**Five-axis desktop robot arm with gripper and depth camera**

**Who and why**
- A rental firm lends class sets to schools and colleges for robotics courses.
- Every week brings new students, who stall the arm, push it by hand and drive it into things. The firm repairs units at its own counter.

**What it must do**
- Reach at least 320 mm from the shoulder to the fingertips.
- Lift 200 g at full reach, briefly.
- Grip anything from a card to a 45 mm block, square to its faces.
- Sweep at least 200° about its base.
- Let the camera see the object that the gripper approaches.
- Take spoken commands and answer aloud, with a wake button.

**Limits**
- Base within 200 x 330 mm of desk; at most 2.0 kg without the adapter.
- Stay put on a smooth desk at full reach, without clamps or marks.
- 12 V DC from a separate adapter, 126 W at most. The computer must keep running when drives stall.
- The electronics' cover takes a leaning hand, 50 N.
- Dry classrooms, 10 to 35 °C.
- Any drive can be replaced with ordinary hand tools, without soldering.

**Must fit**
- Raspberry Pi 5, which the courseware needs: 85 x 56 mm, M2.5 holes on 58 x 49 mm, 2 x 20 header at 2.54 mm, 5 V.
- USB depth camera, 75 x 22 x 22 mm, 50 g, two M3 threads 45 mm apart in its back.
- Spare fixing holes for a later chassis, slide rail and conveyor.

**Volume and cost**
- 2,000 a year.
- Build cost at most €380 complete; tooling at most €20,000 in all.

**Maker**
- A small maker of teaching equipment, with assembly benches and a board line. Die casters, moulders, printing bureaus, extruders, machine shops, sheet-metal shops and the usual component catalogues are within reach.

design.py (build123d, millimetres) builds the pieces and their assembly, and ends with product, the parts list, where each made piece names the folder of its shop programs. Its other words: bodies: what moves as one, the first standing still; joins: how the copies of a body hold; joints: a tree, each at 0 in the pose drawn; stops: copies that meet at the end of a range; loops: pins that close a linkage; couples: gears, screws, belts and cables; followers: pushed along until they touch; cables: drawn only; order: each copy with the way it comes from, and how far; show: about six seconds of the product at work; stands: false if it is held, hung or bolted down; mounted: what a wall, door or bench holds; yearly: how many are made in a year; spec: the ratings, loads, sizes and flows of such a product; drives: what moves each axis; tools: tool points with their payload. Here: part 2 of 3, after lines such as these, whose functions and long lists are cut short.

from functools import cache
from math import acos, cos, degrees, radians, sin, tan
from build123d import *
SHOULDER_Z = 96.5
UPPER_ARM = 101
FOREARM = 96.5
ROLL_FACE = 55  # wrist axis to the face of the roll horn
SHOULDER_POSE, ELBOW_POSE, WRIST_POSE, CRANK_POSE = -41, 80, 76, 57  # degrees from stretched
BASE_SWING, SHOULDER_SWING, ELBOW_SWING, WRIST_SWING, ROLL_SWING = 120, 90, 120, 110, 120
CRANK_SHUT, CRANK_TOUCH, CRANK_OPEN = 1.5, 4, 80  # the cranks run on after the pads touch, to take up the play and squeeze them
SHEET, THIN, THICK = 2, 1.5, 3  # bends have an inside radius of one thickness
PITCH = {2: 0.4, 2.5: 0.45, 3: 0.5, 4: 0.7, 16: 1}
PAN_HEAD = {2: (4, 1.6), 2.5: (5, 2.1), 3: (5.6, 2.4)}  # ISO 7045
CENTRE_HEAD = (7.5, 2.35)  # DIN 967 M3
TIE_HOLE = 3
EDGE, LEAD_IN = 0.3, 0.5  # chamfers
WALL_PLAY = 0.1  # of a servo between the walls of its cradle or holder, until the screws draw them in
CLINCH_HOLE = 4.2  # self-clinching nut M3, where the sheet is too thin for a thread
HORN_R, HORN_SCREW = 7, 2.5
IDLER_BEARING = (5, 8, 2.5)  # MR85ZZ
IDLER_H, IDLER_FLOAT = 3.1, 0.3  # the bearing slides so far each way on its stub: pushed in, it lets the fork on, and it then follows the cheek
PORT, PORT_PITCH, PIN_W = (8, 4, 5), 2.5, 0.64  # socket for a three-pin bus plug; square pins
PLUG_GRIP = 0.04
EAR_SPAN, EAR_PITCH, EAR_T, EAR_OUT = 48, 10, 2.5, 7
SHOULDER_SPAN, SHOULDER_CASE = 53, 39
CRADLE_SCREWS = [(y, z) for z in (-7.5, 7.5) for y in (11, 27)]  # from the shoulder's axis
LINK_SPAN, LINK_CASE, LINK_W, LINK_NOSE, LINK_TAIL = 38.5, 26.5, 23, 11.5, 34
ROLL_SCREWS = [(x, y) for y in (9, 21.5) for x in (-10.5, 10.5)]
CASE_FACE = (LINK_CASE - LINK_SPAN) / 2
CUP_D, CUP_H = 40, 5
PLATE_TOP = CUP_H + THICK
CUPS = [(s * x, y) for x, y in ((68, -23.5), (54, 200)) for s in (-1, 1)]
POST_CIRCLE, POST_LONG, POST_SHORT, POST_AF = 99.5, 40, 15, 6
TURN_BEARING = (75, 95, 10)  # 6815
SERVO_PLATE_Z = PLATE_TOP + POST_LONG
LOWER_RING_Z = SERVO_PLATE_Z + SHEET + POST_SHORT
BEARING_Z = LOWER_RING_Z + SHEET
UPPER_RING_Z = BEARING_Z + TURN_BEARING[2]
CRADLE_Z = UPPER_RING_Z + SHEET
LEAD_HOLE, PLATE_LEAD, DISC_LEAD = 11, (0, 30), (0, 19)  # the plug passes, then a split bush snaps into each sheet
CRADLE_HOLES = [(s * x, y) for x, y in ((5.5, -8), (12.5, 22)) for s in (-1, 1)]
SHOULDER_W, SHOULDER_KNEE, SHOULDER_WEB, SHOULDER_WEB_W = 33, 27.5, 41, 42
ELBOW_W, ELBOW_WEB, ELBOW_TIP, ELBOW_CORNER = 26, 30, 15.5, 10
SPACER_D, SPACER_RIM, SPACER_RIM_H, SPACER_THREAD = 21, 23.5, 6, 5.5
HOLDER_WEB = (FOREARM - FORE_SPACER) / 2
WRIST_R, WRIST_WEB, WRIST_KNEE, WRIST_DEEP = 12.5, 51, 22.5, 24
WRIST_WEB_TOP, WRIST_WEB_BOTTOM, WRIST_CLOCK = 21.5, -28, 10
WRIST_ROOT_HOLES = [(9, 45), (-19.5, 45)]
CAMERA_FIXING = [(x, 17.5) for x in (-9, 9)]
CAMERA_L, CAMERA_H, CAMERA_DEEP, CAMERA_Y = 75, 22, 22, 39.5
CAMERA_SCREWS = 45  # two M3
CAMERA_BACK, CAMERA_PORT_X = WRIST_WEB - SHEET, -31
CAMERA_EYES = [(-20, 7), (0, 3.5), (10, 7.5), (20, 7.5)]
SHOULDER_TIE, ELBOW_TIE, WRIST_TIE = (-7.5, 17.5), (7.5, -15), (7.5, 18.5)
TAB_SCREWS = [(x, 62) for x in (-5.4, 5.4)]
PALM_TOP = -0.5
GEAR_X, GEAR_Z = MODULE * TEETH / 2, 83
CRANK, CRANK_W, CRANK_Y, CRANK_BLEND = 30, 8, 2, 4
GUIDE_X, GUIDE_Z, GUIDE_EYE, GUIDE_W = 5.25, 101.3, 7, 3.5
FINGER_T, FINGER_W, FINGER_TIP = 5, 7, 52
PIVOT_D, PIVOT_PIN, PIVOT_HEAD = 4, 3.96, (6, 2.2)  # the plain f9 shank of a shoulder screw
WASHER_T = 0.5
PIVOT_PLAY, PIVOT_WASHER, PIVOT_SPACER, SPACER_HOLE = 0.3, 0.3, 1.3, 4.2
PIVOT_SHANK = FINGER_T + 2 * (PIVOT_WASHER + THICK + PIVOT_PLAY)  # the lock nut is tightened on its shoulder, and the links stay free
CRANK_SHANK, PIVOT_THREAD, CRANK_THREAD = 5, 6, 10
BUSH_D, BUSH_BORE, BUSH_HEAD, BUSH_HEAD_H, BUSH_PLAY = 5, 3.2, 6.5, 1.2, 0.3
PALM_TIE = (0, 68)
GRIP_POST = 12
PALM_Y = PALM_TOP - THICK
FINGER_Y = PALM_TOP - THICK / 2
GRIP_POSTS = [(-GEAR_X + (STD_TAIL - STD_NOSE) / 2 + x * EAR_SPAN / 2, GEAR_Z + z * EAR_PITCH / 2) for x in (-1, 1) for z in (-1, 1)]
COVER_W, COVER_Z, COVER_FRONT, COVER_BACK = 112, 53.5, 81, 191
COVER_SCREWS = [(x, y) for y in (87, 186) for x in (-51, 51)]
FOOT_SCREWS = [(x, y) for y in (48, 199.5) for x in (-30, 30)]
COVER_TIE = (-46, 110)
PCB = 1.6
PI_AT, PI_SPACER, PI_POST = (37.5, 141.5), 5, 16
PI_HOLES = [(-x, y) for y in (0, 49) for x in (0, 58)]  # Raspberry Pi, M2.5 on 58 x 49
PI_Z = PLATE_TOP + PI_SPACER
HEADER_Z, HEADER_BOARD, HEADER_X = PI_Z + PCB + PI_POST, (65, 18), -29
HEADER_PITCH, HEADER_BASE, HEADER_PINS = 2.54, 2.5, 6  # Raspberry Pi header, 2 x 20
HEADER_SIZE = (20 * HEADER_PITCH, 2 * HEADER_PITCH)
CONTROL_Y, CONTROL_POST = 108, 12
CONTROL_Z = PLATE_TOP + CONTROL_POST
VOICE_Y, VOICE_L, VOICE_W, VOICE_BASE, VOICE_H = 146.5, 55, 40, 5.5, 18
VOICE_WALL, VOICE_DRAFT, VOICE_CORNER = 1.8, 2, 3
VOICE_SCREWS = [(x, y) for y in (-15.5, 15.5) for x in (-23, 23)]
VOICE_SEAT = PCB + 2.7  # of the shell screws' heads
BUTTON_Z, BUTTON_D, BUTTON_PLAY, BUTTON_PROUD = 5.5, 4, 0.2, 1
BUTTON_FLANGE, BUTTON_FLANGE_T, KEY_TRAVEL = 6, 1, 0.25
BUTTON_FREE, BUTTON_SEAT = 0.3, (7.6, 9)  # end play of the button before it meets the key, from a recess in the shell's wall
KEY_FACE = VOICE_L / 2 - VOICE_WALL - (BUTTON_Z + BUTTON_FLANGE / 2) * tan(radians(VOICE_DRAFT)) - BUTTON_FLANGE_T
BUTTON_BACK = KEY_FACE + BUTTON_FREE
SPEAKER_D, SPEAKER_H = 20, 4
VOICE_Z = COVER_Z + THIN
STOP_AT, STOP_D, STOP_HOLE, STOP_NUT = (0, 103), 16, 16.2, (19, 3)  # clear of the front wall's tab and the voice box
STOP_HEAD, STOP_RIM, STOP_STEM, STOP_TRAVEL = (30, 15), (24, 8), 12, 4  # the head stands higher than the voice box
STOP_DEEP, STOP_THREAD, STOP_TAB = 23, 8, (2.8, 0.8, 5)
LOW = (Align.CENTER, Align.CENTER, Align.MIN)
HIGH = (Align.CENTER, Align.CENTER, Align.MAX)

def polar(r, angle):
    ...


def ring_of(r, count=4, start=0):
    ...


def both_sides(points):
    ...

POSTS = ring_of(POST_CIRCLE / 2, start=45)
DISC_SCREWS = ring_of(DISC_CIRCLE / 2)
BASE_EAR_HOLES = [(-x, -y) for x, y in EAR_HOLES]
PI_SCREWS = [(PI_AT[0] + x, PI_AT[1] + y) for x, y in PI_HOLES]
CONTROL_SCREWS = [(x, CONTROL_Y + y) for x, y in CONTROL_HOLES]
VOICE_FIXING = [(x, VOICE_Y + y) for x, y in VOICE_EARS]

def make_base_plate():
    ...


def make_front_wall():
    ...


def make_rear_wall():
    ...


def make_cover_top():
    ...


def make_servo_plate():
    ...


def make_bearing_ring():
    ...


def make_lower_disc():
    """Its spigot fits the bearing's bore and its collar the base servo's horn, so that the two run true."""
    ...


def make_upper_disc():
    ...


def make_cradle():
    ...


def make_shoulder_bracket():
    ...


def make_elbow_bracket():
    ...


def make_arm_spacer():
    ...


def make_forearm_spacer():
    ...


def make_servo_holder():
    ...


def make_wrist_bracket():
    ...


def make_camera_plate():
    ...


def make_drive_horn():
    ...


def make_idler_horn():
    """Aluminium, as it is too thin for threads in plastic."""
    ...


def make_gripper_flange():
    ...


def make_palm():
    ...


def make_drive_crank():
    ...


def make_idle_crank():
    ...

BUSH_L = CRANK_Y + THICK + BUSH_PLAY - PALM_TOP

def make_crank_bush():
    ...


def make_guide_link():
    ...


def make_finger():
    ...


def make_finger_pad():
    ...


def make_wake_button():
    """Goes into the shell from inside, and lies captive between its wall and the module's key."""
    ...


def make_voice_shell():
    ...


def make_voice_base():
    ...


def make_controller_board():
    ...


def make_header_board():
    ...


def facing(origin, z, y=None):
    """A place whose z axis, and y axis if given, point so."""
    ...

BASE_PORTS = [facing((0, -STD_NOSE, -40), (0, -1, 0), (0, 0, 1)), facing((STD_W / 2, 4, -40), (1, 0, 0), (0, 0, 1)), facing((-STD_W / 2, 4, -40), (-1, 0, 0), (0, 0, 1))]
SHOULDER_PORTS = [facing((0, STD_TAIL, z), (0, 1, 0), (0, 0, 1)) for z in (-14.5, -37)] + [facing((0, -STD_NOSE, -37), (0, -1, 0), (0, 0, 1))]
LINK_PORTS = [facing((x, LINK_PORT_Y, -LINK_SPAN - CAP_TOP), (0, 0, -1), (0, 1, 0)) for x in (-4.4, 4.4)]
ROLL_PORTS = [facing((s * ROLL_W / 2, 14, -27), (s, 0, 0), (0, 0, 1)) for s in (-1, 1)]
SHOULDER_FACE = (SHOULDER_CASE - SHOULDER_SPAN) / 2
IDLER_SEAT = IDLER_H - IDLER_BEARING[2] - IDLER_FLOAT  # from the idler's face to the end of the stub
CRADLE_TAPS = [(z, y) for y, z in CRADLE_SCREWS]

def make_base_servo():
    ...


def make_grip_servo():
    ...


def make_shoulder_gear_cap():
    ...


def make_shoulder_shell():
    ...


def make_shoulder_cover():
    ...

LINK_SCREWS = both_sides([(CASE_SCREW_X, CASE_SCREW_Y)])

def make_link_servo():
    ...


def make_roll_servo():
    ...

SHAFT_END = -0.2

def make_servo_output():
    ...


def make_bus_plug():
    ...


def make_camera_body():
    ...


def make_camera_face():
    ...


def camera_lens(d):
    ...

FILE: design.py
def make_angled_plug():
    """Angled USB-C plug; the lead leaves toward -y."""
    with BuildPart() as plug:
        with BuildSketch():
            SlotOverall(8.3, 2.5 + PLUG_GRIP, rotation=90)
        extrude(amount=6.5)
        with BuildSketch():
            with Locations((0, -2)):
                RectangleRounded(6.5, 16, 2)
        extrude(amount=-7)
    return plug.part


PI_USB = [(-83.8, y, PCB + 4) for y in (5.5, 23.4)]


def make_computer():
    with BuildPart() as board:
        with BuildSketch():
            with Locations((-39, 24.5)):
                RectangleRounded(85, 56, 3)
        extrude(amount=PCB)
        with Locations(*PI_HOLES):
            Hole(2.7 / 2)
    return board.part


def make_computer_ports():
    """Two USB stacks, network, power, two HDMI and the flat-cable socket, on the board's ground plane."""
    with BuildPart() as ports:
        for x, y, size in ((-75, 5.5, (17.6, 14.5, 15.6)), (-75, 23.4, (17.6, 14.5, 15.6)), (-73.3, 42.3, (21, 16, 13.5)), (-7.7, 50, (9, 7.4, 3.2)),
                           (-22.3, 50, (6.6, 7.4, 3)), (-35.7, 50, (6.6, 7.4, 3)), (1.5, 22.5, (3, 13, 4)), (1.7, 35, (3, 4.5, 3))):
            with Locations((x, y, PCB)):
                Box(*size, align=LOW)
        with BuildSketch(Plane.XY.offset(PCB)):
            Polygon((-66.5, 5), (-64, 5), (-64, 22), (1, 22), (1, 36), (-6, 36), (-6, 47), (-37, 47), (-37, 43), (-66.5, 43), align=None)
        extrude(amount=0.2)
        for x, y, z in PI_USB:
            with Locations((x, y, z), (x, y, z + 8.3)):
                Box(18, 12, 4.5, mode=Mode.SUBTRACT)  # USB-A
        with Locations((-83.8, 42.3, PCB + 6.5)):
            Box(24, 11.8, 8.5, mode=Mode.SUBTRACT)  # RJ45
    return ports.part


def make_computer_card():
    with BuildPart() as card:
        with Locations((-3, 24.5)):
            Box(12, 12, 1.5, align=HIGH)
            with Locations((2, 0, -0.3)):
                Box(12, 11, 0.8, align=HIGH)
    return card.part


def make_computer_header():
    with BuildPart() as header:
        with Locations((HEADER_X, 0, PCB)):
            Box(*HEADER_SIZE, HEADER_BASE, align=LOW)
            with GridLocations(HEADER_PITCH, HEADER_PITCH, 20, 2):
                Box(PIN_W, PIN_W, HEADER_BASE + HEADER_PINS, align=LOW)
    return header.part


def make_computer_tails():
    """The header's soldered ends, under the board."""
    with BuildPart() as tails:
        with Locations((HEADER_X, 0)):
            Box(*HEADER_SIZE, 0.1, align=HIGH)
            with GridLocations(HEADER_PITCH, HEADER_PITCH, 20, 2):
                Box(PIN_W, PIN_W, 1.6, align=HIGH)
    return tails.part


def make_header_socket():
    """Soldered under the header board. It stands on the header's base and takes the pins' whole length: 2.5 + 13.5 make the standoffs' 16."""
    with BuildPart() as socket:
        with Locations((HEADER_X, 0, HEADER_BASE - PI_POST)):
            Box(*HEADER_SIZE, PI_POST - HEADER_BASE, align=LOW)
            with GridLocations(HEADER_PITCH, HEADER_PITCH, 20, 2):
                Box(1, 1, HEADER_PINS + 1, align=LOW, mode=Mode.SUBTRACT)
    return socket.part


def make_computer_cooler():
    with BuildPart() as cooler:
        with Locations((-31, 26, PCB + 0.2)):
            Box(30, 20, 3.5, align=LOW)
        with Locations((-31, 26.5, PCB + 3.7)):
            Box(60, 38, 1.5, align=LOW)
            with Locations((20, 0, 1.5)), GridLocations(3.6, 4.4, 6, 9):
                Box(2, 2.2, 7.5, align=LOW)
            with BuildSketch(Plane.XY.offset(PCB + 5.2)):  # blower
                with Locations((-41, 29)):
                    RectangleRounded(32, 32, 4)
                    Circle(11, mode=Mode.SUBTRACT)
                    Circle(6)
                    with PolarLocations(8, 11):
                        Rectangle(5, 0.8, rotation=25)
            extrude(amount=7.5)
        with Locations((0, 43, PCB + 3.7), (-58, 7, PCB + 3.7)):  # push pins, with their springs
            Cylinder(2.6, 1.5, align=LOW)
            Cylinder(1.3, 9, align=LOW)
            with Locations(*[(0, 0, 2.2 + 1.3 * k) for k in range(6)]):
                Cylinder(2.2, 0.6, align=LOW)
    return cooler.part


def make_usb_plug():
    with BuildPart() as plug:
        Box(12, 4.5 + PLUG_GRIP, 9, align=HIGH)
        with BuildSketch():
            RectangleRounded(15, 7.5, 2)
        extrude(amount=14)
        Cylinder(2.6, 18, align=LOW)
    return plug.part


VOICE_USB = (-VOICE_L / 2 - 0.1, 0, PCB + 1.7)
KEY_D, KEY_OUT = 3.4, 1  # of the wake switch


def make_voice_module():
    with BuildPart() as module:
        with BuildSketch():
            RectangleRounded(VOICE_L - 2 * VOICE_WALL - 0.6, VOICE_W - 2 * VOICE_WALL - 0.6, 1.5)
        extrude(amount=PCB)
        with Locations(*VOICE_SCREWS):
            Hole(1.2)
        for x, y, size in ((0, 0, (7, 7, 1)), (10, 8, (5, 4, 1.5)), (VOICE_USB[0] + 4, 0, (8, 9.2, 3.4)), (KEY_FACE - KEY_OUT - 1.75, 0, (3.5, 6, 7)), (-15, -15, (4, 3.5, 5)), (15, -15, (4, 3.5, 5)), (-6, 13, (6, 4, 4))):
            with Locations((x, y, PCB)):
                Box(*size, align=LOW)
        with BuildSketch(Plane.YZ.offset(VOICE_USB[0])):
            with Locations(VOICE_USB[1:]):
                SlotOverall(8.3, 2.5)  # USB-C
        extrude(amount=6.5, mode=Mode.SUBTRACT)
        with BuildSketch(Plane.YZ.offset(KEY_FACE - KEY_OUT)):
            with Locations((0, BUTTON_Z)):
                Circle(KEY_D / 2 + 0.05)
        extrude(amount=-KEY_OUT - KEY_TRAVEL, mode=Mode.SUBTRACT)
    return module.part


def make_voice_key():
    with BuildPart() as key:
        Cylinder(KEY_D / 2, 2 * KEY_OUT, align=HIGH)
        chamfer(key.edges().filter_by(GeomType.CIRCLE).sort_by(Axis.Z)[-1], EDGE)
    return key.part


def make_speaker():
    with BuildPart() as speaker:
        Cylinder(SPEAKER_D / 2, SPEAKER_H - 1.5, align=HIGH)
        Cylinder(5.5, SPEAKER_H, align=HIGH)
        Hole(SPEAKER_D / 2 - 1, 0.8)
    return speaker.part


def make_stop_button():
    """Goes through the cover from above; its nut passes over the terminals."""
    with BuildPart() as body:
        Cylinder(STOP_D / 2 - 0.3, STOP_DEEP, align=HIGH)
        Cylinder(STOP_D / 2, STOP_THREAD, align=HIGH)
        Cylinder(STOP_RIM[0] / 2, STOP_RIM[1], align=LOW)
        with Locations((0, 0, STOP_RIM[1])):
            Cylinder(STOP_STEM / 2 + 0.05, STOP_RIM[1] + STOP_TRAVEL + EDGE, align=HIGH, mode=Mode.SUBTRACT)
        with Locations((0, 0, -STOP_DEEP)), GridLocations(0, 6, 1, 2):
            Box(*STOP_TAB, align=HIGH)
    return body.part


def make_stop_head():
    with BuildPart() as head:
        with Locations((0, 0, STOP_RIM[1] + STOP_TRAVEL)):
            Cylinder(STOP_HEAD[0] / 2, STOP_HEAD[1], align=LOW)
        fillet(head.edges().filter_by(GeomType.CIRCLE).sort_by(Axis.Z)[-1], 4)
        Cylinder(STOP_STEM / 2, STOP_RIM[1] + STOP_TRAVEL, align=LOW)
    return head.part


# ================================================================ bought: standard parts
@cache
def make_pan_screw(d, length, head=None):
    across, high = head or PAN_HEAD[d]
    with BuildPart() as screw:
        with BuildSketch(Plane.XZ):
            with BuildLine():
                Polyline((0.29 * across, high), (0, high), (0, -length), (0.38 * d, -length), (d / 2, 0.12 * d - length), (d / 2, 0), (across / 2, 0), (across / 2, 0.42 * high))
                RadiusArc((across / 2, 0.42 * high), (0.29 * across, high), -0.8 * high)
            make_face()
        revolve(axis=Axis.Z)
        with Locations((0, 0, high)):
            for turn in (0, 90):
                Box(0.5 * across, 0.2 * d, 0.6 * high, rotation=(0, 0, turn), align=HIGH, mode=Mode.SUBTRACT)
    return screw.part


@cache
def make_shoulder_screw(shank, thread):
    with BuildPart() as screw:
        add(make_pan_screw(3, shank + thread, PIVOT_HEAD))
        Cylinder(PIVOT_PIN / 2, shank, align=HIGH)
        chamfer(screw.edges().filter_by_position(Axis.Z, -shank - 0.01, 0.01 - shank).sort_by(SortBy.LENGTH)[-1], 0.1)
    return screw.part


@cache
def make_button_screw(length):
    with BuildPart() as screw:  # ISO 7380 M4
        with BuildSketch(Plane.XZ):
            with BuildLine():
                Polyline((1.6, 2.2), (0, 2.2), (0, -length), (1.55, -length), (2, 0.45 - length), (2, 0), (3.8, 0), (3.8, 0.35))
                RadiusArc((3.8, 0.35), (1.6, 2.2), -4)
            make_face()
        revolve(axis=Axis.Z)
        with BuildSketch(Plane.XY.offset(2.2)):
            RegularPolygon(1.25, 6, major_radius=False)
        extrude(amount=-1.4, mode=Mode.SUBTRACT)
    return screw.part


@cache
def make_tapping_screw(d, length):
    with BuildPart() as screw:
        add(make_pan_screw(d, length - 0.8 * d, (1.9 * d, 0.83 * d)))
        with Locations((0, 0, 0.92 * d - length)):
            Cone(0.2, d / 2, 0.92 * d, align=HIGH)
    return screw.part


@cache
def make_nut(d, af, high, crown=None):
    with BuildPart() as nut:
        with BuildSketch():
            RegularPolygon(af / 2, 6, major_radius=False)
        extrude(amount=high)
        with Locations((0, 0, high)):
            if crown == "nylon":
                Cone(af / 2 - 0.2, af / 2 - 0.6, d + 1 - high, align=LOW)
            if crown == "dome":
                Cylinder(3.3, 1.5, align=LOW)
                with Locations((0, 0, 1.5)):
                    Sphere(3.3, arc_size1=0, align=LOW)
        Hole(d / 2, high + 2.4)
    return nut.part


def make_clinch_nut():
    with BuildPart() as nut:
        Cylinder(6.3 / 2, 1.5, align=LOW)
        Cylinder(CLINCH_HOLE / 2, 0.9, align=HIGH)
        Hole(3 / 2)
    return nut.part


@cache
def make_standoff(d, af, length, stud=0):
    with BuildPart() as post:
        with BuildSketch():
            RegularPolygon(af / 2, 6, major_radius=False)
        extrude(amount=length)
        with Locations((0, 0, length)):
            Hole(d / 2, min(length - 2, 9) if stud or length > 20 else length)
        if stud:
            Cylinder(d / 2, stud, align=HIGH)
        elif length > 20:
            Hole(d / 2, 9)
    return post.part


@cache
def make_ring(bore, outside, high):
    with BuildPart() as ring:
        Cylinder(outside / 2, high, align=LOW)
        Hole(bore / 2)
    return ring.part


def make_hex_spacer(bore, af, high):
    with BuildPart() as post:
        with BuildSketch():
            RegularPolygon(af / 2, 6, major_radius=False)
        extrude(amount=high)
        Hole(bore / 2)
    return post.part


def bearing_rings(bore, outside, width):
    """Inner ring, and outer ring with balls and shields."""
    wall = (outside - bore) / 6 if bore > 10 else 0.45
    with BuildPart() as outer:
        add(make_ring(outside - 2 * wall, outside, width))
        with Locations((0, 0, width / 20)):
            add(make_ring(bore + 2 * wall + 0.06, outside - wall, 0.9 * width))
        chamfer(outer.edges().filter_by(GeomType.CIRCLE).sort_by(SortBy.RADIUS)[-2:], width / 20)
    return make_ring(bore, bore + 2 * wall, width), outer.part


CUP_STUD = 7.5


def make_suction_cup():
    with BuildPart() as cup:
        with BuildSketch(Plane.XZ):
            Polygon((0, 0.6), (CUP_D / 2 - 3, 0), (CUP_D / 2, 0), (CUP_D / 2, 0.8), (7, 3), (6, CUP_H), (2, CUP_H), (2, CUP_H + CUP_STUD), (0, CUP_H + CUP_STUD), align=None)
        revolve(axis=Axis.Z)
    return cup.part


LOOM_D, LEAD_D, CLIP_WALL = 6.5, 3.4, 1  # what the clips take: the camera's lead and two bus leads, or one bus lead
TIE_AT, TIE_W = (-16.5, 0, 51), 2.5  # the loom on the forearm


def make_snap_bush(hole, flange):
    """Split, so that it goes round a lead that is already through the hole."""
    r = hole / 2
    with BuildPart() as bush:
        with BuildSketch(Plane.XZ):
            Polygon((r - 1, 0.8), (r + flange, 0.8), (r + flange, 0), (r, 0), (r, -SHEET), (r + 0.35, -SHEET), (r - 0.3, -SHEET - 1.5), (r - 1, -SHEET - 1.5), align=None)
        revolve(axis=Axis.Z, revolution_arc=335)
    return bush.part


def clip_eye(bore):
    """From the sheet to the middle of a clip's eye."""
    return bore / 2 + CLIP_WALL + 0.5


def make_cable_clip(sheet, bore):
    """Pushed into a tie hole. The leads run along y, and snap in from the side, so that no plug need pass."""
    with BuildPart() as clip:
        Cylinder(TIE_HOLE / 2, sheet, align=HIGH)
        with Locations((0, 0, -sheet)):
            Cone(1.1, TIE_HOLE / 2 + 0.3, 1.2, align=HIGH)
        Cylinder(2, 1, align=LOW)
        with BuildSketch(Plane.XZ):
            with Locations((0, clip_eye(bore))):
                Circle(bore / 2 + CLIP_WALL)
                Circle(bore / 2, mode=Mode.SUBTRACT)
                Rectangle(bore / 3, bore, align=(Align.CENTER, Align.MIN), mode=Mode.SUBTRACT)
        extrude(amount=1.4, both=True)
    return clip.part


def make_cable_tie():
    """Round the forearm spacer and the loom."""
    far, big, small = -TIE_AT[0], SPACER_D / 2, LOOM_D / 2
    turn = 180 - degrees(acos((big - small) / far))
    with BuildPart() as tie:
        with BuildSketch():
            with Locations((-far - small - 2, 0)):
                Rectangle(3, 3.5)
            for grow, mode in ((CLIP_WALL, Mode.ADD), (0, Mode.SUBTRACT)):
                (x0, y0), (x1, y1) = polar(big + grow, turn), polar(small + grow, turn)
                with BuildLine():
                    ThreePointArc((x0, -y0), (big + grow, 0), (x0, y0))
                    Line((x0, y0), (x1 - far, y1))
                    ThreePointArc((x1 - far, y1), (-far - small - grow, 0), (x1 - far, -y1))
                    Line((x1 - far, -y1), (x0, -y0))
                make_face(mode=mode)
        extrude(amount=TIE_W / 2, both=True)
    return tie.part


# ================================================================ places
X, Y, Z = Vector(1, 0, 0), Vector(0, 1, 0), Vector(0, 0, 1)
UPPER = Pos(0, 0, SHOULDER_Z) * Rot(SHOULDER_POSE, 0, 0)
ELBOW = UPPER * Pos(0, 0, UPPER_ARM)
FORE = ELBOW * Rot(ELBOW_POSE, 0, 0)
FORE_END = FORE * Pos(0, 0, FOREARM)
WRIST = FORE_END * Rot(WRIST_POSE, 0, 0)
FLIP = Rot(180, 0, 0)


def drive_side(axis, span, tail=(0, 0, 1)):
    return axis * facing((-span / 2, 0, 0), (-1, 0, 0), tail)


def idler_side(axis, span):
    return axis * facing((span / 2, 0, 0), (1, 0, 0), (0, 0, 1))


def on_palm(x, z, y, turn=0):
    """A place at height y over the gripper's plane, with its z up and its y along the tool, turned toward +x. Its x points to the gripper's left."""
    return WRIST * Pos(x, y, z) * Rot(0, turn, 0) * facing((0, 0, 0), (0, 1, 0), (0, 0, 1))


def under_palm(x, z, y, turn=0):
    """The same with z down, so that its x is the gripper's x."""
    return on_palm(x, z, y, turn) * Rot(0, 180, 0)


def around(place, z, r=HORN_R):
    return [place * Pos(x, y, z) for x, y in ring_of(r)]


BASE_SERVO = Pos(0, 0, LOWER_RING_Z) * Rot(0, 0, 180)
SHOULDER_SERVO = drive_side(Pos(0, 0, SHOULDER_Z), SHOULDER_SPAN, (0, 1, 0))
ELBOW_SERVO = drive_side(FORE, LINK_SPAN)
WRIST_SERVO = drive_side(FORE_END, LINK_SPAN, (0, 0, -1))
ROLL_SERVO = WRIST * Pos(0, 0, ROLL_FACE) * Rot(0, 0, 180)
GRIP_SERVO = on_palm(-GEAR_X, GEAR_Z, CRANK_Y, 90)
PITCH_AXES = [(UPPER, SHOULDER_SPAN), (ELBOW, LINK_SPAN), (WRIST * Rot(WRIST_CLOCK, 0, 0), LINK_SPAN)]
HORNS = [BASE_SERVO, *[drive_side(*a) for a in PITCH_AXES], ROLL_SERVO, on_palm(-GEAR_X, GEAR_Z, CRANK_Y, -CRANK_POSE)]
IDLERS = [idler_side(*a) for a in PITCH_AXES]
CAMERA = WRIST * Pos(0, CAMERA_Y, CAMERA_BACK)
COMPUTER = Pos(*PI_AT, PI_Z)
VOICE = Pos(0, VOICE_Y, VOICE_Z + VOICE_BASE)
STOP = Pos(*STOP_AT, VOICE_Z)
SIDES = (-1, 1)
REACH_Z, REACH_X = polar(CRANK, CRANK_POSE)
CRANK_PINS = [(s * (GEAR_X + REACH_X), GEAR_Z + REACH_Z) for s in SIDES]
GUIDE_PINS = [(s * GUIDE_X, GUIDE_Z) for s in SIDES]
KNUCKLE_PINS = [(s * (GUIDE_X + REACH_X), GUIDE_Z + REACH_Z) for s in SIDES]
FINGERS = [on_palm(*CRANK_PINS[0], FINGER_Y), under_palm(*CRANK_PINS[1], FINGER_Y)]
FINGER_TOP, FINGER_BOTTOM = FINGER_Y + FINGER_T / 2, FINGER_Y - FINGER_T / 2
LINK_UP, LINK_DOWN = FINGER_TOP + PIVOT_WASHER, FINGER_BOTTOM - PIVOT_WASHER - THICK
PLUGS = [BASE_SERVO * BASE_PORTS[0], SHOULDER_SERVO * SHOULDER_PORTS[0], ELBOW_SERVO * LINK_PORTS[0], *[WRIST_SERVO * p for p in LINK_PORTS], *[ROLL_SERVO * p for p in ROLL_PORTS]]
CLIPS = [axis * facing((-span / 2 - SHEET, *hole), (-1, 0, 0), (0, 0, 1))
         for axis, span, hole in ((UPPER, SHOULDER_SPAN, SHOULDER_TIE), (ELBOW, LINK_SPAN, ELBOW_TIE), (WRIST, LINK_SPAN, WRIST_TIE))]
COVER_CLIP = Pos(*COVER_TIE, VOICE_Z)
WRIST_CLIP = WRIST * facing((LINK_SPAN / 2, *WRIST_ROOT_HOLES[1]), (-1, 0, 0), (0, -1, 0))
PALM_CLIP = under_palm(*PALM_TIE, PALM_Y, -90)
BUTTON, WAKE_KEY = (VOICE * facing((x, 0, BUTTON_Z), X) for x in (BUTTON_BACK, KEY_FACE))
USB_PLUGS = [COMPUTER * facing(p, (-1, 0, 0), (0, 0, 1)) for p in PI_USB]
ANGLED_PLUGS = [CAMERA * Pos(CAMERA_PORT_X, 0, 0), VOICE * facing(VOICE_USB, X, (0, -1, 0))]

if __name__ == "__main__":
    ring, holder, horn, idler, link = make_bearing_ring(), make_servo_holder(), make_drive_horn(), make_idler_horn(), make_guide_link()
    finger, pad, cup, plug, clip, usb = make_finger(), make_finger_pad(), make_suction_cup(), make_bus_plug(), make_cable_clip(SHEET, LOOM_D), make_usb_plug()
    output, link_servo, angled = make_servo_output(), make_link_servo(), make_angled_plug()
    turn_inner, turn_outer = bearing_rings(*TURN_BEARING)
    idler_inner, idler_outer = bearing_rings(*IDLER_BEARING)
    horn_screw, case_screw, short_m3 = make_pan_screw(2.5, 5), make_pan_screw(2, 6), make_pan_screw(3, 6)
    clinch, lock_nut, washer, lead_bush = make_clinch_nut(), make_nut(3, 5.5, 2.4, "nylon"), make_ring(3.2, 7, WASHER_T), make_snap_bush(LEAD_HOLE, 1)
    assembly = Compound(children=[
        # base
        Pos(0, 0, CUP_H) * make_base_plate(),  # Base plate-1
        *[Pos(x, y) * cup for x, y in CUPS],  # Suction cup
        *[Pos(x, y, PLATE_TOP) * make_nut(4, 7, 3.2, "dome") for x, y in CUPS],  # Dome nut
        *[Pos(x, y, PLATE_TOP) * make_standoff(4, POST_AF, POST_LONG) for x, y in POSTS],  # Long standoff
        *[Pos(x, y, CUP_H) * FLIP * make_button_screw(10) for x, y in POSTS],  # Standoff screw
        Pos(0, 0, SERVO_PLATE_Z) * make_servo_plate(),  # Servo plate-1
        BASE_SERVO * make_base_servo(),  # Base servo-1
        *[Pos(x, y, SERVO_PLATE_Z - EAR_T) * FLIP * washer for x, y in BASE_EAR_HOLES],  # Ear washer
        *[Pos(x, y, SERVO_PLATE_Z - EAR_T - WASHER_T) * FLIP * short_m3 for x, y in BASE_EAR_HOLES],  # Ear screw
        *[Pos(x, y, SERVO_PLATE_Z + SHEET) * make_standoff(4, POST_AF, POST_SHORT, 8) for x, y in POSTS],  # Short standoff
        *[Pos(0, 0, z) * ring for z in (LOWER_RING_Z, UPPER_RING_Z)],  # Bearing ring
        Pos(0, 0, BEARING_Z) * turn_outer,  # Turntable outer race-1
        *[Pos(x, y, CRADLE_Z) * make_button_screw(20) for x, y in POSTS],  # Race screw
        # turret
        Pos(0, 0, BEARING_Z) * turn_inner,  # Turntable inner race-1
        Pos(0, 0, LOWER_RING_Z) * make_lower_disc(),  # Lower disc-1
        Pos(0, 0, UPPER_RING_Z) * make_upper_disc(),  # Upper disc-1
        *[Pos(x, y, CRADLE_Z) * make_button_screw(20) for x, y in DISC_SCREWS],  # Race screw
        *[Pos(x, y, LOWER_RING_Z) * FLIP * make_nut(4, 7, 3.2, "nylon") for x, y in DISC_SCREWS],  # Race nut
        Pos(0, 0, CRADLE_Z) * make_cradle(),  # Cradle-1
        *[Pos(x, y, UPPER_RING_Z) * FLIP * clinch for x, y in CRADLE_HOLES],  # Clinch nut
        *[Pos(x, y, CRADLE_Z + SHEET) * short_m3 for x, y in CRADLE_HOLES],  # Cradle screw
        SHOULDER_SERVO * make_shoulder_gear_cap(),  # Shoulder servo-1
        SHOULDER_SERVO * make_shoulder_shell(),  # Shoulder servo shell-1
        SHOULDER_SERVO * make_shoulder_cover(),  # Shoulder servo cover-1
        *[facing((s * ((SHOULDER_CASE + WALL_PLAY) / 2 + SHEET), y, SHOULDER_Z + z), s * X) * case_screw for s in SIDES for y, z in CRADLE_SCREWS],  # Mount screw
        # outputs, horns and idlers, from the base outward
        HORNS[0] * output,  # Base servo output-1
        HORNS[1] * output,  # Shoulder servo output-1
        *[place * output for place in HORNS[2:4]],  # Link servo output
        HORNS[4] * output,  # Roll servo output-1
        HORNS[5] * output,  # Grip servo output-1
        *[place * horn for place in HORNS],  # Drive horn
        *[place * make_pan_screw(3, 5, CENTRE_HEAD) for place in HORNS],  # Centre screw
        *[place * idler for place in IDLERS],  # Idler horn
        *[place * Pos(0, 0, -IDLER_H) * idler_inner for place in IDLERS],  # Idler inner race
        *[place * Pos(0, 0, -IDLER_H) * idler_outer for place in IDLERS],  # Idler outer race
        *[place * Pos(0, 0, -IDLER_SEAT) * short_m3 for place in IDLERS],  # Idler screw
        *[p * horn_screw for place in HORNS[:4] + IDLERS for p in around(place, SHEET)],  # Horn screw
        *[place * Pos(0, y, THICK) * make_pan_screw(2.5, 6) for place in HORNS[4:] for y in (-HORN_R, HORN_R)],  # Gripper horn screw
        # upper arm
        UPPER * make_shoulder_bracket(),  # Shoulder bracket-1
        UPPER * Pos(0, 0, SHOULDER_WEB) * make_arm_spacer(),  # Arm spacer-1
        ELBOW * make_elbow_bracket(),  # Elbow bracket-1
        *[p * make_pan_screw(2.5, 6) for p in around(UPPER * FLIP, SHEET - SHOULDER_WEB) + around(ELBOW, SHEET - ELBOW_WEB)],  # Spacer screw
        # forearm
        *[place * link_servo for place in (ELBOW_SERVO, WRIST_SERVO)],  # Link servo
        *[place * holder for place in (FORE, FORE_END * FLIP)],  # Servo holder
        FORE * Pos(0, 0, HOLDER_WEB) * make_forearm_spacer(),  # Forearm spacer-1
        *[p * make_pan_screw(2.5, 6) for place in (FORE * FLIP, FORE_END) for p in around(place, THIN - HOLDER_WEB)],  # Spacer screw
        *[place * facing((s * ((LINK_CASE + WALL_PLAY) / 2 + THIN), y, z), s * X) * case_screw for s in SIDES for place in (FORE, FORE_END * FLIP) for y, z in LINK_SCREWS],  # Holder screw
        # wrist
        WRIST * make_wrist_bracket(),  # Wrist bracket-1
        ROLL_SERVO * make_roll_servo(),  # Roll servo-1
        *[WRIST * Pos(x, -y, WRIST_WEB) * case_screw for x, y in ROLL_SCREWS],  # Mount screw
        WRIST * Pos(0, 0, CAMERA_BACK - SHEET) * make_camera_plate(),  # Camera plate-1
        *[WRIST * Pos(x, y, CAMERA_BACK - SHEET) * FLIP * make_pan_screw(3, 10) for x, y in CAMERA_FIXING],  # Camera plate screw
        *[WRIST * Pos(x, y, WRIST_WEB) * lock_nut for x, y in CAMERA_FIXING],  # Camera plate nut
        CAMERA * make_camera_body(),  # Camera-1
        CAMERA * make_camera_face(),  # Camera face-1
        CAMERA * Pos(CAMERA_EYES[0][0], 0, CAMERA_DEEP) * camera_lens(CAMERA_EYES[0][1]),  # Camera projector-1
        CAMERA * Pos(CAMERA_EYES[1][0], 0, CAMERA_DEEP) * camera_lens(CAMERA_EYES[1][1]),  # Camera sensor-1
        *[CAMERA * Pos(x, 0, CAMERA_DEEP) * camera_lens(d) for x, d in CAMERA_EYES[2:]],  # Camera lens
        *[CAMERA * Pos(s * CAMERA_SCREWS / 2, 0, -SHEET) * FLIP * make_pan_screw(3, 5) for s in SIDES],  # Camera screw
        # gripper
        WRIST * Pos(0, 0, ROLL_FACE) * make_gripper_flange(),  # Gripper flange-1
        under_palm(0, 0, PALM_TOP) * make_palm(),  # Palm-1
        *[on_palm(x, z, PALM_TOP + THICK) * short_m3 for x, z in TAB_SCREWS],  # Palm screw
        *[under_palm(x, z, PALM_Y) * make_standoff(3, 5, GRIP_POST, 4) for x, z in GRIP_POSTS],  # Grip standoff
        GRIP_SERVO * make_grip_servo(),  # Grip servo-1
        *[under_palm(x, z, PALM_Y - GRIP_POST - EAR_T) * washer for x, z in GRIP_POSTS],  # Ear washer
        *[under_palm(x, z, PALM_Y - GRIP_POST - EAR_T - WASHER_T) * make_pan_screw(3, 8) for x, z in GRIP_POSTS],  # Grip servo screw
        under_palm(-GEAR_X, GEAR_Z, CRANK_Y + THICK, -CRANK_POSE) * make_drive_crank(),  # Drive crank-1
        under_palm(GEAR_X, GEAR_Z, CRANK_Y + THICK, CRANK_POSE) * make_idle_crank(),  # Idle crank-1
        on_palm(GEAR_X, GEAR_Z, PALM_TOP) * make_ring(BUSH_D + 0.1, 8, CRANK_Y - PALM_TOP),  # Thrust spacer-1
        on_palm(GEAR_X, GEAR_Z, PALM_TOP + BUSH_L) * make_crank_bush(),  # Crank bush-1
        on_palm(GEAR_X, GEAR_Z, PALM_TOP + BUSH_L + BUSH_HEAD_H) * make_pan_screw(3, 10),  # Bush screw-1
        *[on_palm(*pin, y, s * CRANK_POSE) * link for y in (LINK_UP, LINK_DOWN) for s, pin in zip(SIDES, GUIDE_PINS)],  # Guide link
        *[place * finger for place in FINGERS],  # Finger
        *[place * pad for place in FINGERS],  # Finger pad
        *[on_palm(*pin, LINK_UP + THICK + PIVOT_PLAY) * make_shoulder_screw(PIVOT_SHANK, PIVOT_THREAD) for pin in GUIDE_PINS + KNUCKLE_PINS],  # Pivot screw
        *[on_palm(*pin, FINGER_TOP + CRANK_SHANK) * make_shoulder_screw(CRANK_SHANK, CRANK_THREAD) for pin in CRANK_PINS],  # Crank pin screw
        *[under_palm(*pin, LINK_DOWN - PIVOT_PLAY) * lock_nut for pin in GUIDE_PINS + KNUCKLE_PINS],  # Lock nut
        *[under_palm(*pin, FINGER_BOTTOM) * lock_nut for pin in CRANK_PINS],  # Lock nut
        *[on_palm(*pin, y) * make_ring(SPACER_HOLE, 7, PIVOT_SPACER) for pins, y in ((GUIDE_PINS, PALM_TOP), (GUIDE_PINS, PALM_Y - PIVOT_SPACER), (CRANK_PINS, FINGER_TOP)) for pin in pins],  # Pivot spacer
        *[on_palm(*pin, y) * make_ring(SPACER_HOLE, 7, PIVOT_WASHER) for y in (FINGER_TOP, FINGER_BOTTOM - PIVOT_WASHER) for pin in KNUCKLE_PINS],  # Pivot washer
        # electronics
        *[Pos(x, y, PLATE_TOP) * make_hex_spacer(2.7, 5, PI_SPACER) for x, y in PI_SCREWS],  # Computer spacer
        COMPUTER * make_computer(),  # Computer-1
        COMPUTER * make_computer_ports(),  # Computer ports-1
        COMPUTER * make_computer_card(),  # Computer card-1
        COMPUTER * make_computer_header(),  # Computer header-1
        COMPUTER * make_computer_tails(),  # Computer tails-1
        COMPUTER * make_computer_cooler(),  # Computer cooler-1
        *[Pos(x, y, CUP_H) * FLIP * make_pan_screw(2.5, 16) for x, y in PI_SCREWS],  # Computer screw
        *[Pos(x, y, PI_Z + PCB) * make_standoff(2.5, 5, PI_POST) for x, y in PI_SCREWS],  # Computer standoff
        Pos(*PI_AT, HEADER_Z) * make_header_board(),  # Header board-1
        Pos(*PI_AT, HEADER_Z) * make_header_socket(),  # Header socket-1
        *[Pos(x, y, HEADER_Z + PCB) * make_pan_screw(2.5, 8) for x, y in PI_SCREWS[:2]],  # Header screw
        *[Pos(x, y, PLATE_TOP) * make_standoff(3, 5, CONTROL_POST) for x, y in CONTROL_SCREWS],  # Controller standoff
        *[Pos(x, y, CUP_H) * FLIP * make_pan_screw(3, 8) for x, y in CONTROL_SCREWS],  # Controller foot screw
        Pos(0, CONTROL_Y, CONTROL_Z) * make_controller_board(),  # Controller board-1
        *[Pos(x, y, CONTROL_Z + PCB) * short_m3 for x, y in CONTROL_SCREWS],  # Controller screw
        # cover and voice box
        Pos(0, 0, 0) * make_front_wall(),  # Front wall-1
        Pos(0, 0, 0) * make_rear_wall(),  # Rear wall-1
        *[Pos(x, y, PLATE_TOP + THIN) * clinch for x, y in FOOT_SCREWS],  # Clinch nut

        *[Pos(x, y, COVER_Z - THIN) * FLIP * clinch for x, y in COVER_SCREWS],  # Clinch nut
        *[Pos(x, y, CUP_H) * FLIP * short_m3 for x, y in FOOT_SCREWS],  # Wall screw
        Pos(0, 0, COVER_Z) * make_cover_top(),  # Cover top-1
        *[Pos(x, y, VOICE_Z) * make_pan_screw(3, 8) for x, y in COVER_SCREWS],  # Cover screw
        STOP * make_stop_button(),  # Stop button-1
        STOP * make_stop_head(),  # Stop head-1
        Pos(*STOP_AT, COVER_Z) * FLIP * make_nut(STOP_D, *STOP_NUT),  # Stop nut-1
        Pos(0, VOICE_Y, VOICE_Z) * make_voice_base(),  # Voice box base-1
        VOICE * make_voice_module(),  # Voice module-1
        WAKE_KEY * make_voice_key(),  # Voice module key-1
        BUTTON * make_wake_button(),  # Wake button-1
        VOICE * make_voice_shell(),  # Voice box shell-1
        VOICE * Pos(0, 0, VOICE_H - VOICE_WALL) * make_speaker(),  # Loudspeaker-1
        *[VOICE * Pos(x, y, VOICE_SEAT) * make_tapping_screw(2.2, 9.5) for x, y in VOICE_SCREWS],  # Shell screw
        *[Pos(x, y, COVER_Z) * FLIP * make_tapping_screw(2.2, 6.5) for x, y in VOICE_FIXING],  # Voice box screw
        # plugs and clips
        *[place * plug for place in PLUGS],  # Bus plug
        *[place * usb for place in USB_PLUGS],  # USB plug
        *[place * angled for place in ANGLED_PLUGS],  # Angled plug
        *[place * clip for place in CLIPS],  # Cable clip
        COVER_CLIP * make_cable_clip(THIN, LOOM_D),  # Cover clip-1
        WRIST_CLIP * make_cable_clip(SHEET, LEAD_D),  # Wrist clip-1
        PALM_CLIP * make_cable_clip(THICK, LEAD_D),  # Palm clip-1
        FORE * Pos(0, 0, TIE_AT[2]) * make_cable_tie(),  # Cable tie-1
        *[place * lead_bush for place in (Pos(*PLATE_LEAD, SERVO_PLATE_Z) * FLIP, Pos(*DISC_LEAD, CRADLE_Z))],  # Turntable bush
    ])


# ================================================================ product
def named(piece, first, last=None):
    return [f"{piece}-{k}" for k in range(first, (last or first) + 1)]


def point(place, *p):
    return [round(v, 3) for v in (place * Pos(*p)).position]


def way(place, *d):
    return [round(v, 5) for v in ((place * Pos(*d)).position - place.position).normalized()]


def made(folder, material, finish):
    return {"folder": folder, "material": material, "finish": finish}


def thread(d, start, end, male=False):
    return {"male": male, "d": d, "pitch": PITCH[d], "from": list(start), "to": list(end)}


def tapped(d, places, z, depth):
    return [thread(d, (x, y, z), (x, y, z + depth)) for x, y in places]


def standoff(d, length, material, finish, stud=0):
    deep = min(length - 2, 9) if stud or length > 20 else length
    holes = tapped(d, [(0, 0)], length, -deep) + tapped(d, [(0, 0)] * (not stud and length > 20), 0, deep)
    return {"bought": f"hexagon standoff M{d}x{length}" + (", male-female" if stud else ""), "material": material, "finish": finish,
            "threads": holes + [thread(d, (0, 0, 0), (0, 0, -stud), True)] * bool(stud)}


def shoulder_screw(shank, length):
    return {"bought": f"pan head shoulder screw {PIVOT_D} x {round(shank)}, thread M3 x {length}", "material": "stainless steel 304", "finish": "chrome",
            "threads": [thread(3, (0, 0, -shank), (0, 0, -shank - length), True)]}


def nylon(name):
    return {"bought": name, "material": "PA6", "finish": "black plastic", "flexible": True}


def screw(size, finish="chrome"):
    return {"bought": size, "finish": finish}


SHEET_ALLOY, BAR_ALLOY = "aluminium 5052-H32", "aluminium 6061-T6"
BLUE, GREY, BLACK, CASE = "#14a2e8 anodised aluminium", "#46474a anodised aluminium", "#232427 anodised aluminium", "#222326 plastic"
BASE_UNIT = "bus servo with ears, 20 kg cm, 12 V, 1.5 A stalled"
SHOULDER_UNIT = "two-shaft bus servo with aluminium shell, 25 kg cm, 12 V, 2 A stalled"
LINK_UNIT = "two-shaft bus servo, 17 kg cm, 12 V, 1.2 A stalled"
ROLL_UNIT = "bus servo, 15 kg cm, 12 V, 1 A stalled"
GRIP_UNIT = "bus servo with ears and fixed lead, 17 kg cm, 12 V, 1.2 A stalled"
CAMERA_UNIT = "structured-light depth camera, USB-C, 5 V 1.5 W"
COMPUTER_UNIT = "Raspberry Pi 5 with active cooler, 5 V 12 W"
VOICE_UNIT = "USB voice module with two microphones, amplifier and wake switch, 5 V 1 W"
STOP_UNIT = "emergency stop button for a 16 mm hole, latching, twist to release, one opening contact"
OUTPUT = {"material": "steel", "finish": "steel", "grams": 2, "threads": tapped(3, [(0, 0)], SHAFT_END, -6.8)}
ORIGIN = Location()

PIECES = {
    "Base plate": made("base_plate", SHEET_ALLOY, GREY),
    "Front wall": made("front_wall", SHEET_ALLOY, GREY),
    "Rear wall": made("rear_wall", SHEET_ALLOY, GREY),
    "Cover top": made("cover_top", SHEET_ALLOY, GREY),
    "Servo plate": made("servo_plate", SHEET_ALLOY, BLUE),
    "Bearing ring": made("bearing_ring", SHEET_ALLOY, BLUE),
    "Lower disc": made("lower_disc", BAR_ALLOY, BLUE),
    "Upper disc": made("upper_disc", SHEET_ALLOY, BLUE),
    "Cradle": made("cradle", SHEET_ALLOY, BLUE),
    "Shoulder bracket": made("shoulder_bracket", SHEET_ALLOY, BLUE),
    "Arm spacer": made("arm_spacer", BAR_ALLOY, BLACK),
    "Elbow bracket": made("elbow_bracket", SHEET_ALLOY, BLUE),
    "Servo holder": made("servo_holder", SHEET_ALLOY, BLUE),
    "Forearm spacer": made("forearm_spacer", BAR_ALLOY, BLACK),
    "Wrist bracket": made("wrist_bracket", SHEET_ALLOY, BLUE),
    "Camera plate": made("camera_plate", SHEET_ALLOY, BLACK),
    "Drive horn": made("drive_horn", BAR_ALLOY, BLACK),
    "Idler horn": made("idler_horn", BAR_ALLOY, BLACK),
    "Gripper flange": made("gripper_flange", BAR_ALLOY, BLACK),
    "Palm": made("palm", SHEET_ALLOY, BLACK),
    "Drive crank": made("drive_crank", SHEET_ALLOY, BLACK),
    "Idle crank": made("idle_crank", SHEET_ALLOY, BLACK),
    "Crank bush": made("crank_bush", "brass C360", "nickel"),
    "Guide link": made("guide_link", SHEET_ALLOY, BLACK),
    "Finger": made("finger", SHEET_ALLOY, BLACK),
    "Finger pad": made("finger_pad", "rubber NBR", "black rubber"),
    "Voice box base": made("voice_base", "ABS", CASE),
    "Voice box shell": made("voice_shell", "ABS", "#303134 plastic"),
    "Wake button": made("wake_button", "ABS", "#303134 plastic"),
    "Controller board": made("controller_board", "FR4", "white plastic"),
    "Header board": made("header_board", "FR4", "black plastic"),
    "Base servo": {"bought": BASE_UNIT, "finish": CASE, "grams": 58},
    "Base servo output": {"bought": BASE_UNIT, **OUTPUT},
    "Shoulder servo": {"bought": SHOULDER_UNIT, "finish": CASE, "grams": 22, "threads": tapped(2, CRADLE_TAPS, SHOULDER_FACE, -5)},
    "Shoulder servo shell": {"bought": SHOULDER_UNIT, "finish": BLUE, "grams": 28},
    "Shoulder servo cover": {"bought": SHOULDER_UNIT, "finish": CASE, "grams": 9,
                             "threads": tapped(2, CRADLE_TAPS, SHOULDER_FACE - SHOULDER_CASE, 5) + tapped(3, [(0, 0)], IDLER_SEAT - SHOULDER_SPAN, 7)},
    "Shoulder servo output": {"bought": SHOULDER_UNIT, **OUTPUT},
    "Link servo": {"bought": LINK_UNIT, "finish": CASE, "grams": 48,
                   "threads": tapped(2, LINK_SCREWS, CASE_FACE, -6) + tapped(2, LINK_SCREWS, CASE_FACE - LINK_CASE, 6) + tapped(3, [(0, 0)], IDLER_SEAT - LINK_SPAN, 7)},
    "Link servo output": {"bought": LINK_UNIT, **OUTPUT},
    "Roll servo": {"bought": ROLL_UNIT, "finish": CASE, "grams": 48, "threads": tapped(2, ROLL_SCREWS, CASE_FACE, -5)},
    "Roll servo output": {"bought": ROLL_UNIT, **OUTPUT},
    "Grip servo": {"bought": GRIP_UNIT, "finish": CASE, "grams": 52},
    "Grip servo output": {"bought": GRIP_UNIT, **OUTPUT},
    "Turntable inner race": {"bought": "ball bearing 6815 ZZ, 75 x 95 x 10", "material": "bearing steel 100Cr6", "finish": "steel", "grams": 55},
    "Turntable outer race": {"bought": "ball bearing 6815 ZZ, 75 x 95 x 10", "material": "bearing steel 100Cr6", "finish": "steel", "grams": 95},
    "Idler inner race": {"bought": "ball bearing MR85 ZZ, 5 x 8 x 2.5", "material": "bearing steel 100Cr6", "finish": "steel"},
    "Idler outer race": {"bought": "ball bearing MR85 ZZ, 5 x 8 x 2.5", "material": "bearing steel 100Cr6", "finish": "steel"},
    "Camera": {"bought": CAMERA_UNIT, "material": "aluminium", "finish": "#d9dadc paint", "grams": 45, "threads": tapped(3, both_sides([(CAMERA_SCREWS / 2, 0)]), 0, 4.25)},
    "Camera face": {"bought": CAMERA_UNIT, "finish": "#17181a plastic", "grams": 3},
    "Camera projector": {"bought": CAMERA_UNIT, "finish": "#565c6e plastic", "grams": 0.5},
    "Camera sensor": {"bought": CAMERA_UNIT, "finish": "#565c6e plastic"},
    "Camera lens": {"bought": CAMERA_UNIT, "finish": "#565c6e plastic", "grams": 0.5},
    "Computer": {"bought": COMPUTER_UNIT, "finish": "#2f7a45 plastic", "grams": 22},
    "Computer ports": {"bought": COMPUTER_UNIT, "finish": "steel", "grams": 20},
    "Computer card": {"bought": COMPUTER_UNIT, "finish": "steel", "grams": 1},
    "Computer header": {"bought": COMPUTER_UNIT, "finish": "black plastic", "grams": 2.5},
    "Computer tails": {"bought": COMPUTER_UNIT, "finish": "steel", "grams": 0.5},
    "Header socket": {"bought": "tall pin socket 2 x 20 at 2.54, 13.5 high, 3 A a contact", "finish": "black plastic", "grams": 5},
    "Computer cooler": {"bought": COMPUTER_UNIT, "material": "aluminium", "finish": BLACK, "grams": 28},
    "Voice module": {"bought": VOICE_UNIT, "finish": "black plastic", "grams": 9},
    "Voice module key": {"bought": VOICE_UNIT, "finish": "black plastic"},
    "Loudspeaker": {"bought": "loudspeaker 20 mm, 8 ohm 1 W", "finish": "black plastic", "grams": 3},
    "Stop button": {"bought": STOP_UNIT, "finish": "#e5b91d plastic", "grams": 14, "threads": [thread(STOP_D, (0, 0, 0), (0, 0, -STOP_THREAD), True)]},
    "Stop head": {"bought": STOP_UNIT, "finish": "#c4161c plastic", "grams": 8},
    "Stop nut": {"bought": "plastic nut M16x1 for the stop button", "material": "PA6", "finish": "black plastic", "threads": [thread(STOP_D, (0, 0, 0), (0, 0, STOP_NUT[1]))]},
    "Suction cup": {"bought": "suction cup 40 with M4 stud", "material": "PVC", "finish": "#eceef0 plastic", "grams": 6, "threads": [thread(4, (0, 0, CUP_H), (0, 0, CUP_H + CUP_STUD), True)]},
    "Long standoff": standoff(4, POST_LONG, "brass C360", "brass"),
    "Short standoff": standoff(4, POST_SHORT, "brass C360", "brass", 8),
    "Grip standoff": standoff(3, GRIP_POST, "brass C360", "blackened steel", 4),
    "Computer standoff": standoff(2.5, PI_POST, "PA6", "white plastic"),
    "Controller standoff": standoff(3, CONTROL_POST, "brass C360", "blackened steel"),
    "Computer spacer": {"bought": "nylon hexagon spacer 2.7 x 5 x 5", "material": "PA6", "finish": "white plastic"},
    "Thrust spacer": {"bought": "nylon spacer 5.1 x 8 x 2.5", "material": "PA6", "finish": "black plastic"},
    "Pivot spacer": {"bought": "nylon spacer 4.2 x 7 x 1.3", "material": "PA6", "finish": "#c8c8c8 plastic"},
    "Pivot washer": {"bought": "nylon washer 4.2 x 7 x 0.3", "material": "PA6", "finish": "black plastic"},
    "Bus plug": {"bought": "keyed three-pin plug of a bus lead, 3 A", "material": "PA6", "finish": "#3c3e44 plastic"},
    "USB plug": {"bought": "USB-A plug of a moulded lead", "finish": "black plastic", "grams": 5},
    "Angled plug": {"bought": "angled USB-C plug of a moulded lead", "finish": "black plastic", "grams": 2},
    **{name: nylon(f"open push-in cable clip {bore}, for a {TIE_HOLE} mm hole in {sheet} mm sheet")
       for name, sheet, bore in (("Cable clip", SHEET, LOOM_D), ("Cover clip", THIN, LOOM_D), ("Wrist clip", SHEET, LEAD_D), ("Palm clip", THICK, LEAD_D))},
    "Cable tie": nylon(f"cable tie {TIE_W} x 120"),
    "Turntable bush": nylon(f"split snap-in grommet for an {LEAD_HOLE} mm hole"),
    "Centre screw": {"bought": "pan head screw with collar DIN 967 M3x5", "material": "steel", "finish": "chrome", "threads": [thread(3, (0, 0, 0), (0, 0, -5), True)]},
    "Dome nut": screw("DIN1587 M4"),
    "Race nut": screw("ISO10511 M4"),
    **{name: screw("ISO10511 M3") for name in ("Lock nut", "Camera plate nut")},
    "Clinch nut": screw("CLINCH M3"),
    "Ear washer": screw("ISO7089 M3"),
    "Standoff screw": screw("ISO7380 M4x10"),
    "Race screw": screw("ISO7380 M4x20"),
    "Holder screw": screw("ISO7045 M2x6", "blackened steel"),
    "Mount screw": screw("ISO7045 M2x6"),
    "Horn screw": screw("ISO7045 M2.5x5"),
    **{name: screw("ISO7045 M2.5x6") for name in ("Gripper horn screw", "Spacer screw")},
    "Header screw": screw("ISO7045 M2.5x8"),
    "Computer screw": screw("ISO7045 M2.5x16"),
    "Camera screw": screw("ISO7045 M3x5"),
    **{name: screw("ISO7045 M3x6") for name in ("Idler screw", "Palm screw", "Controller screw", "Cradle screw", "Wall screw")},
    **{name: screw("ISO7045 M3x8") for name in ("Grip servo screw", "Controller foot screw", "Cover screw")},
    **{name: screw("ISO7045 M3x10") for name in ("Bush screw", "Camera plate screw")},
    "Ear screw": screw("ISO7045 M3x6", "blackened steel"),
    "Crank pin screw": shoulder_screw(CRANK_SHANK, CRANK_THREAD),
    "Pivot screw": shoulder_screw(PIVOT_SHANK, PIVOT_THREAD),  # sold with the shank 0 to 0.25 over length
    "Shell screw": screw("TAPPING 2.2x9.5", "blackened steel"),
    "Voice box screw": screw("TAPPING 2.2x6.5"),
}

BODIES = {
    "base": [],
    "turret": ["Turntable inner race-1", "Lower disc-1", "Upper disc-1", *named("Race screw", 5, 8), *named("Race nut", 1, 4), "Cradle-1", *named("Cradle screw", 1, 4),
               "Base servo output-1", "Drive horn-1", "Centre screw-1", *named("Horn screw", 1, 4), "Shoulder servo-1", "Shoulder servo shell-1", "Shoulder servo cover-1",
               *named("Mount screw", 1, 8), "Idler inner race-1", "Idler screw-1", "Bus plug-2", *named("Clinch nut", 1, 4), "Turntable bush-2"],
    "upper arm": ["Shoulder bracket-1", "Arm spacer-1", "Elbow bracket-1", *named("Spacer screw", 1, 8), "Shoulder servo output-1", "Link servo output-1",
                  *named("Drive horn", 2, 3), *named("Centre screw", 2, 3), *named("Idler horn", 1, 2), *named("Idler outer race", 1, 2),
                  *named("Horn screw", 5, 12), *named("Horn screw", 17, 24), *named("Cable clip", 1, 2)],
    "forearm": [*named("Link servo", 1, 2), *named("Servo holder", 1, 2), "Forearm spacer-1", *named("Spacer screw", 9, 16), *named("Holder screw", 1, 8),
                *named("Idler inner race", 2, 3), *named("Idler screw", 2, 3), *named("Bus plug", 3, 5), "Cable tie-1"],
    "wrist": ["Wrist bracket-1", "Link servo output-2", "Drive horn-4", "Centre screw-4", "Idler horn-3", "Idler outer race-3", *named("Horn screw", 13, 16), *named("Horn screw", 25, 28),
              "Roll servo-1", *named("Mount screw", 9, 12), "Camera plate-1", *named("Camera plate screw", 1, 2), "Camera-1", "Camera face-1", "Camera projector-1", "Camera sensor-1",
              *named("Camera lens", 1, 2), *named("Camera screw", 1, 2), "Angled plug-1", *named("Bus plug", 6, 7), "Cable clip-3", "Wrist clip-1", *named("Camera plate nut", 1, 2)],
    "hand": ["Gripper flange-1", "Roll servo output-1", "Drive horn-5", "Centre screw-5", *named("Gripper horn screw", 1, 2), "Palm-1", *named("Palm screw", 1, 2),
             *named("Grip standoff", 1, 4), "Grip servo-1", *named("Grip servo screw", 1, 4), *named("Ear washer", 5, 8), "Thrust spacer-1", "Crank bush-1", "Bush screw-1",
             *named("Pivot screw", 1, 2), *named("Lock nut", 1, 2), *named("Pivot spacer", 1, 4), "Palm clip-1"],
    "left crank": ["Drive crank-1", "Grip servo output-1", "Drive horn-6", "Centre screw-6", *named("Gripper horn screw", 3, 4)],
    "right crank": ["Idle crank-1"],
    **{f"{side} finger": [f"Finger-{k}", f"Finger pad-{k}", f"Crank pin screw-{k}", f"Pivot screw-{k + 2}", f"Lock nut-{k + 2}", f"Lock nut-{k + 4}", f"Pivot spacer-{k + 4}",
                          f"Pivot washer-{k}", f"Pivot washer-{k + 2}"] for k, side in ((1, "left"), (2, "right"))},
    **{f"{name} link": [f"Guide link-{k}"] for k, name in enumerate(("upper left", "upper right", "lower left", "lower right"), 1)},
    "wake button": ["Wake button-1"],
    "wake key": ["Voice module key-1"],
    "stop head": ["Stop head-1"],
}
OUTPUTS = ["Base servo output-1", "Shoulder servo output-1", "Link servo output-1", "Link servo output-2", "Roll servo output-1", "Grip servo output-1"]
FRONT_NUTS, REAR_NUTS = ([*named("Clinch nut", k, k + 1), *named("Clinch nut", k + 4, k + 5)] for k in (5, 7))
JOINS = [
    *[[nut, sheet, "press"] for nuts, sheet in ((named("Clinch nut", 1, 4), "Upper disc-1"), (FRONT_NUTS, "Front wall-1"), (REAR_NUTS, "Rear wall-1")) for nut in nuts],
    *[[f"Idler horn-{k}", f"Idler outer race-{k}", "press"] for k in (1, 2, 3)],
    *[[f"Finger pad-{k}", f"Finger-{k}", "press"] for k in (1, 2)],
    *[[f"Bus plug-{k}", servo, "press"] for k, servo in enumerate(
        ["Base servo-1", "Shoulder servo-1", "Link servo-1"] + ["Link servo-2"] * 2 + ["Roll servo-1"] * 2, 1)],
    *[[f"USB plug-{k}", "Computer ports-1", "press"] for k in (1, 2)],
    ["Angled plug-1", "Camera-1", "press"],
    ["Angled plug-2", "Voice module-1", "press"],
    *[[f"Cable clip-{k}", bracket, "snap"] for k, bracket in enumerate(("Shoulder bracket-1", "Elbow bracket-1", "Wrist bracket-1"), 1)],
    ["Cover clip-1", "Cover top-1", "snap"],
    ["Wrist clip-1", "Wrist bracket-1", "snap"],
    ["Palm clip-1", "Palm-1", "snap"],
    ["Cable tie-1", "Forearm spacer-1", "tie"],
    *[[f"Turntable bush-{k}", plate, "snap"] for k, plate in enumerate(("Servo plate-1", "Upper disc-1"), 1)],
    ["Header socket-1", "Header board-1", "solder"],
    ["Loudspeaker-1", "Voice box shell-1", "glue"],
]

UP, DOWN, LEFT, RIGHT, FRONT, BACK = [0, 0, 1], [0, 0, -1], [-1, 0, 0], [1, 0, 0], [0, -1, 0], [0, 1, 0]
PALM_UP, PALM_DOWN, TOOL_OUT, TOOL_IN = way(WRIST, *BACK), way(WRIST, *FRONT), way(WRIST, *UP), way(WRIST, *DOWN)


def hinge(name, on, moves, at, axis, swing=None, pose=0):
    return {"name": name, "type": "hinge", "on": on, "moves": moves, "at": at, "axis": axis, **({"range": [-swing - pose, swing - pose]} if swing else {})}


def pin(xz, y=0):
    return point(WRIST, xz[0], y, xz[1])


LINK_LEVELS = (("upper", LINK_UP + THICK / 2), ("lower", LINK_DOWN + THICK / 2))
HANDS = list(enumerate(("left", "right")))
# Each range is the joint's own. The controller keeps the arm out of the table, the base, the cover and the room above the stop button, which no range can say
JOINTS = [
    hinge("base", "base", "turret", [0, 0, BEARING_Z], UP, BASE_SWING),
    hinge("shoulder", "turret", "upper arm", point(UPPER, 0, 0, 0), RIGHT, SHOULDER_SWING, SHOULDER_POSE),
    hinge("elbow", "upper arm", "forearm", point(ELBOW, 0, 0, 0), RIGHT, ELBOW_SWING, ELBOW_POSE),
    hinge("wrist pitch", "forearm", "wrist", point(WRIST, 0, 0, 0), RIGHT, WRIST_SWING, WRIST_POSE),
    hinge("wrist roll", "wrist", "hand", point(WRIST, 0, 0, ROLL_FACE), TOOL_OUT, ROLL_SWING),
    {**hinge("grip", "hand", "left crank", pin((-GEAR_X, GEAR_Z), CRANK_Y), PALM_UP), "range": [CRANK_POSE - CRANK_OPEN, CRANK_POSE - CRANK_SHUT]},
    hinge("right crank", "hand", "right crank", pin((GEAR_X, GEAR_Z), CRANK_Y), PALM_UP),
    *[hinge(f"{side} finger", f"{side} crank", f"{side} finger", pin(CRANK_PINS[k], CRANK_Y), PALM_UP) for k, side in HANDS],
    *[hinge(f"{level} {side} link", "hand", f"{level} {side} link", pin(GUIDE_PINS[k], y), PALM_UP) for level, y in LINK_LEVELS for k, side in HANDS],
    {"name": "wake button", "type": "slide", "on": "base", "moves": "wake button", "at": point(BUTTON, 0, 0, 0), "axis": LEFT, "range": [0, BUTTON_FREE + KEY_TRAVEL]},
    {"name": "wake key", "type": "slide", "on": "base", "moves": "wake key", "at": point(WAKE_KEY, 0, 0, 0), "axis": LEFT, "range": [0, KEY_TRAVEL]},
    {"name": "stop button", "type": "slide", "on": "base", "moves": "stop head", "at": point(STOP, 0, 0, STOP_RIM[1]), "axis": DOWN, "range": [0, STOP_TRAVEL]},
]


def drive(joint, servo, output, stall, speed):
    """Stall torque in kg cm; half of it may be held for long."""
    return {"joint": joint, "by": [servo, output], "rated": round(0.049 * stall, 2), "peak": round(0.098 * stall, 2), "speed": speed}


def lead(d, *through, colour="black"):
    return {"d": d, "finish": f"{colour} rubber", "through": [[body, point(place, *p), way(place, *heading)] for body, place, p, heading in through]}
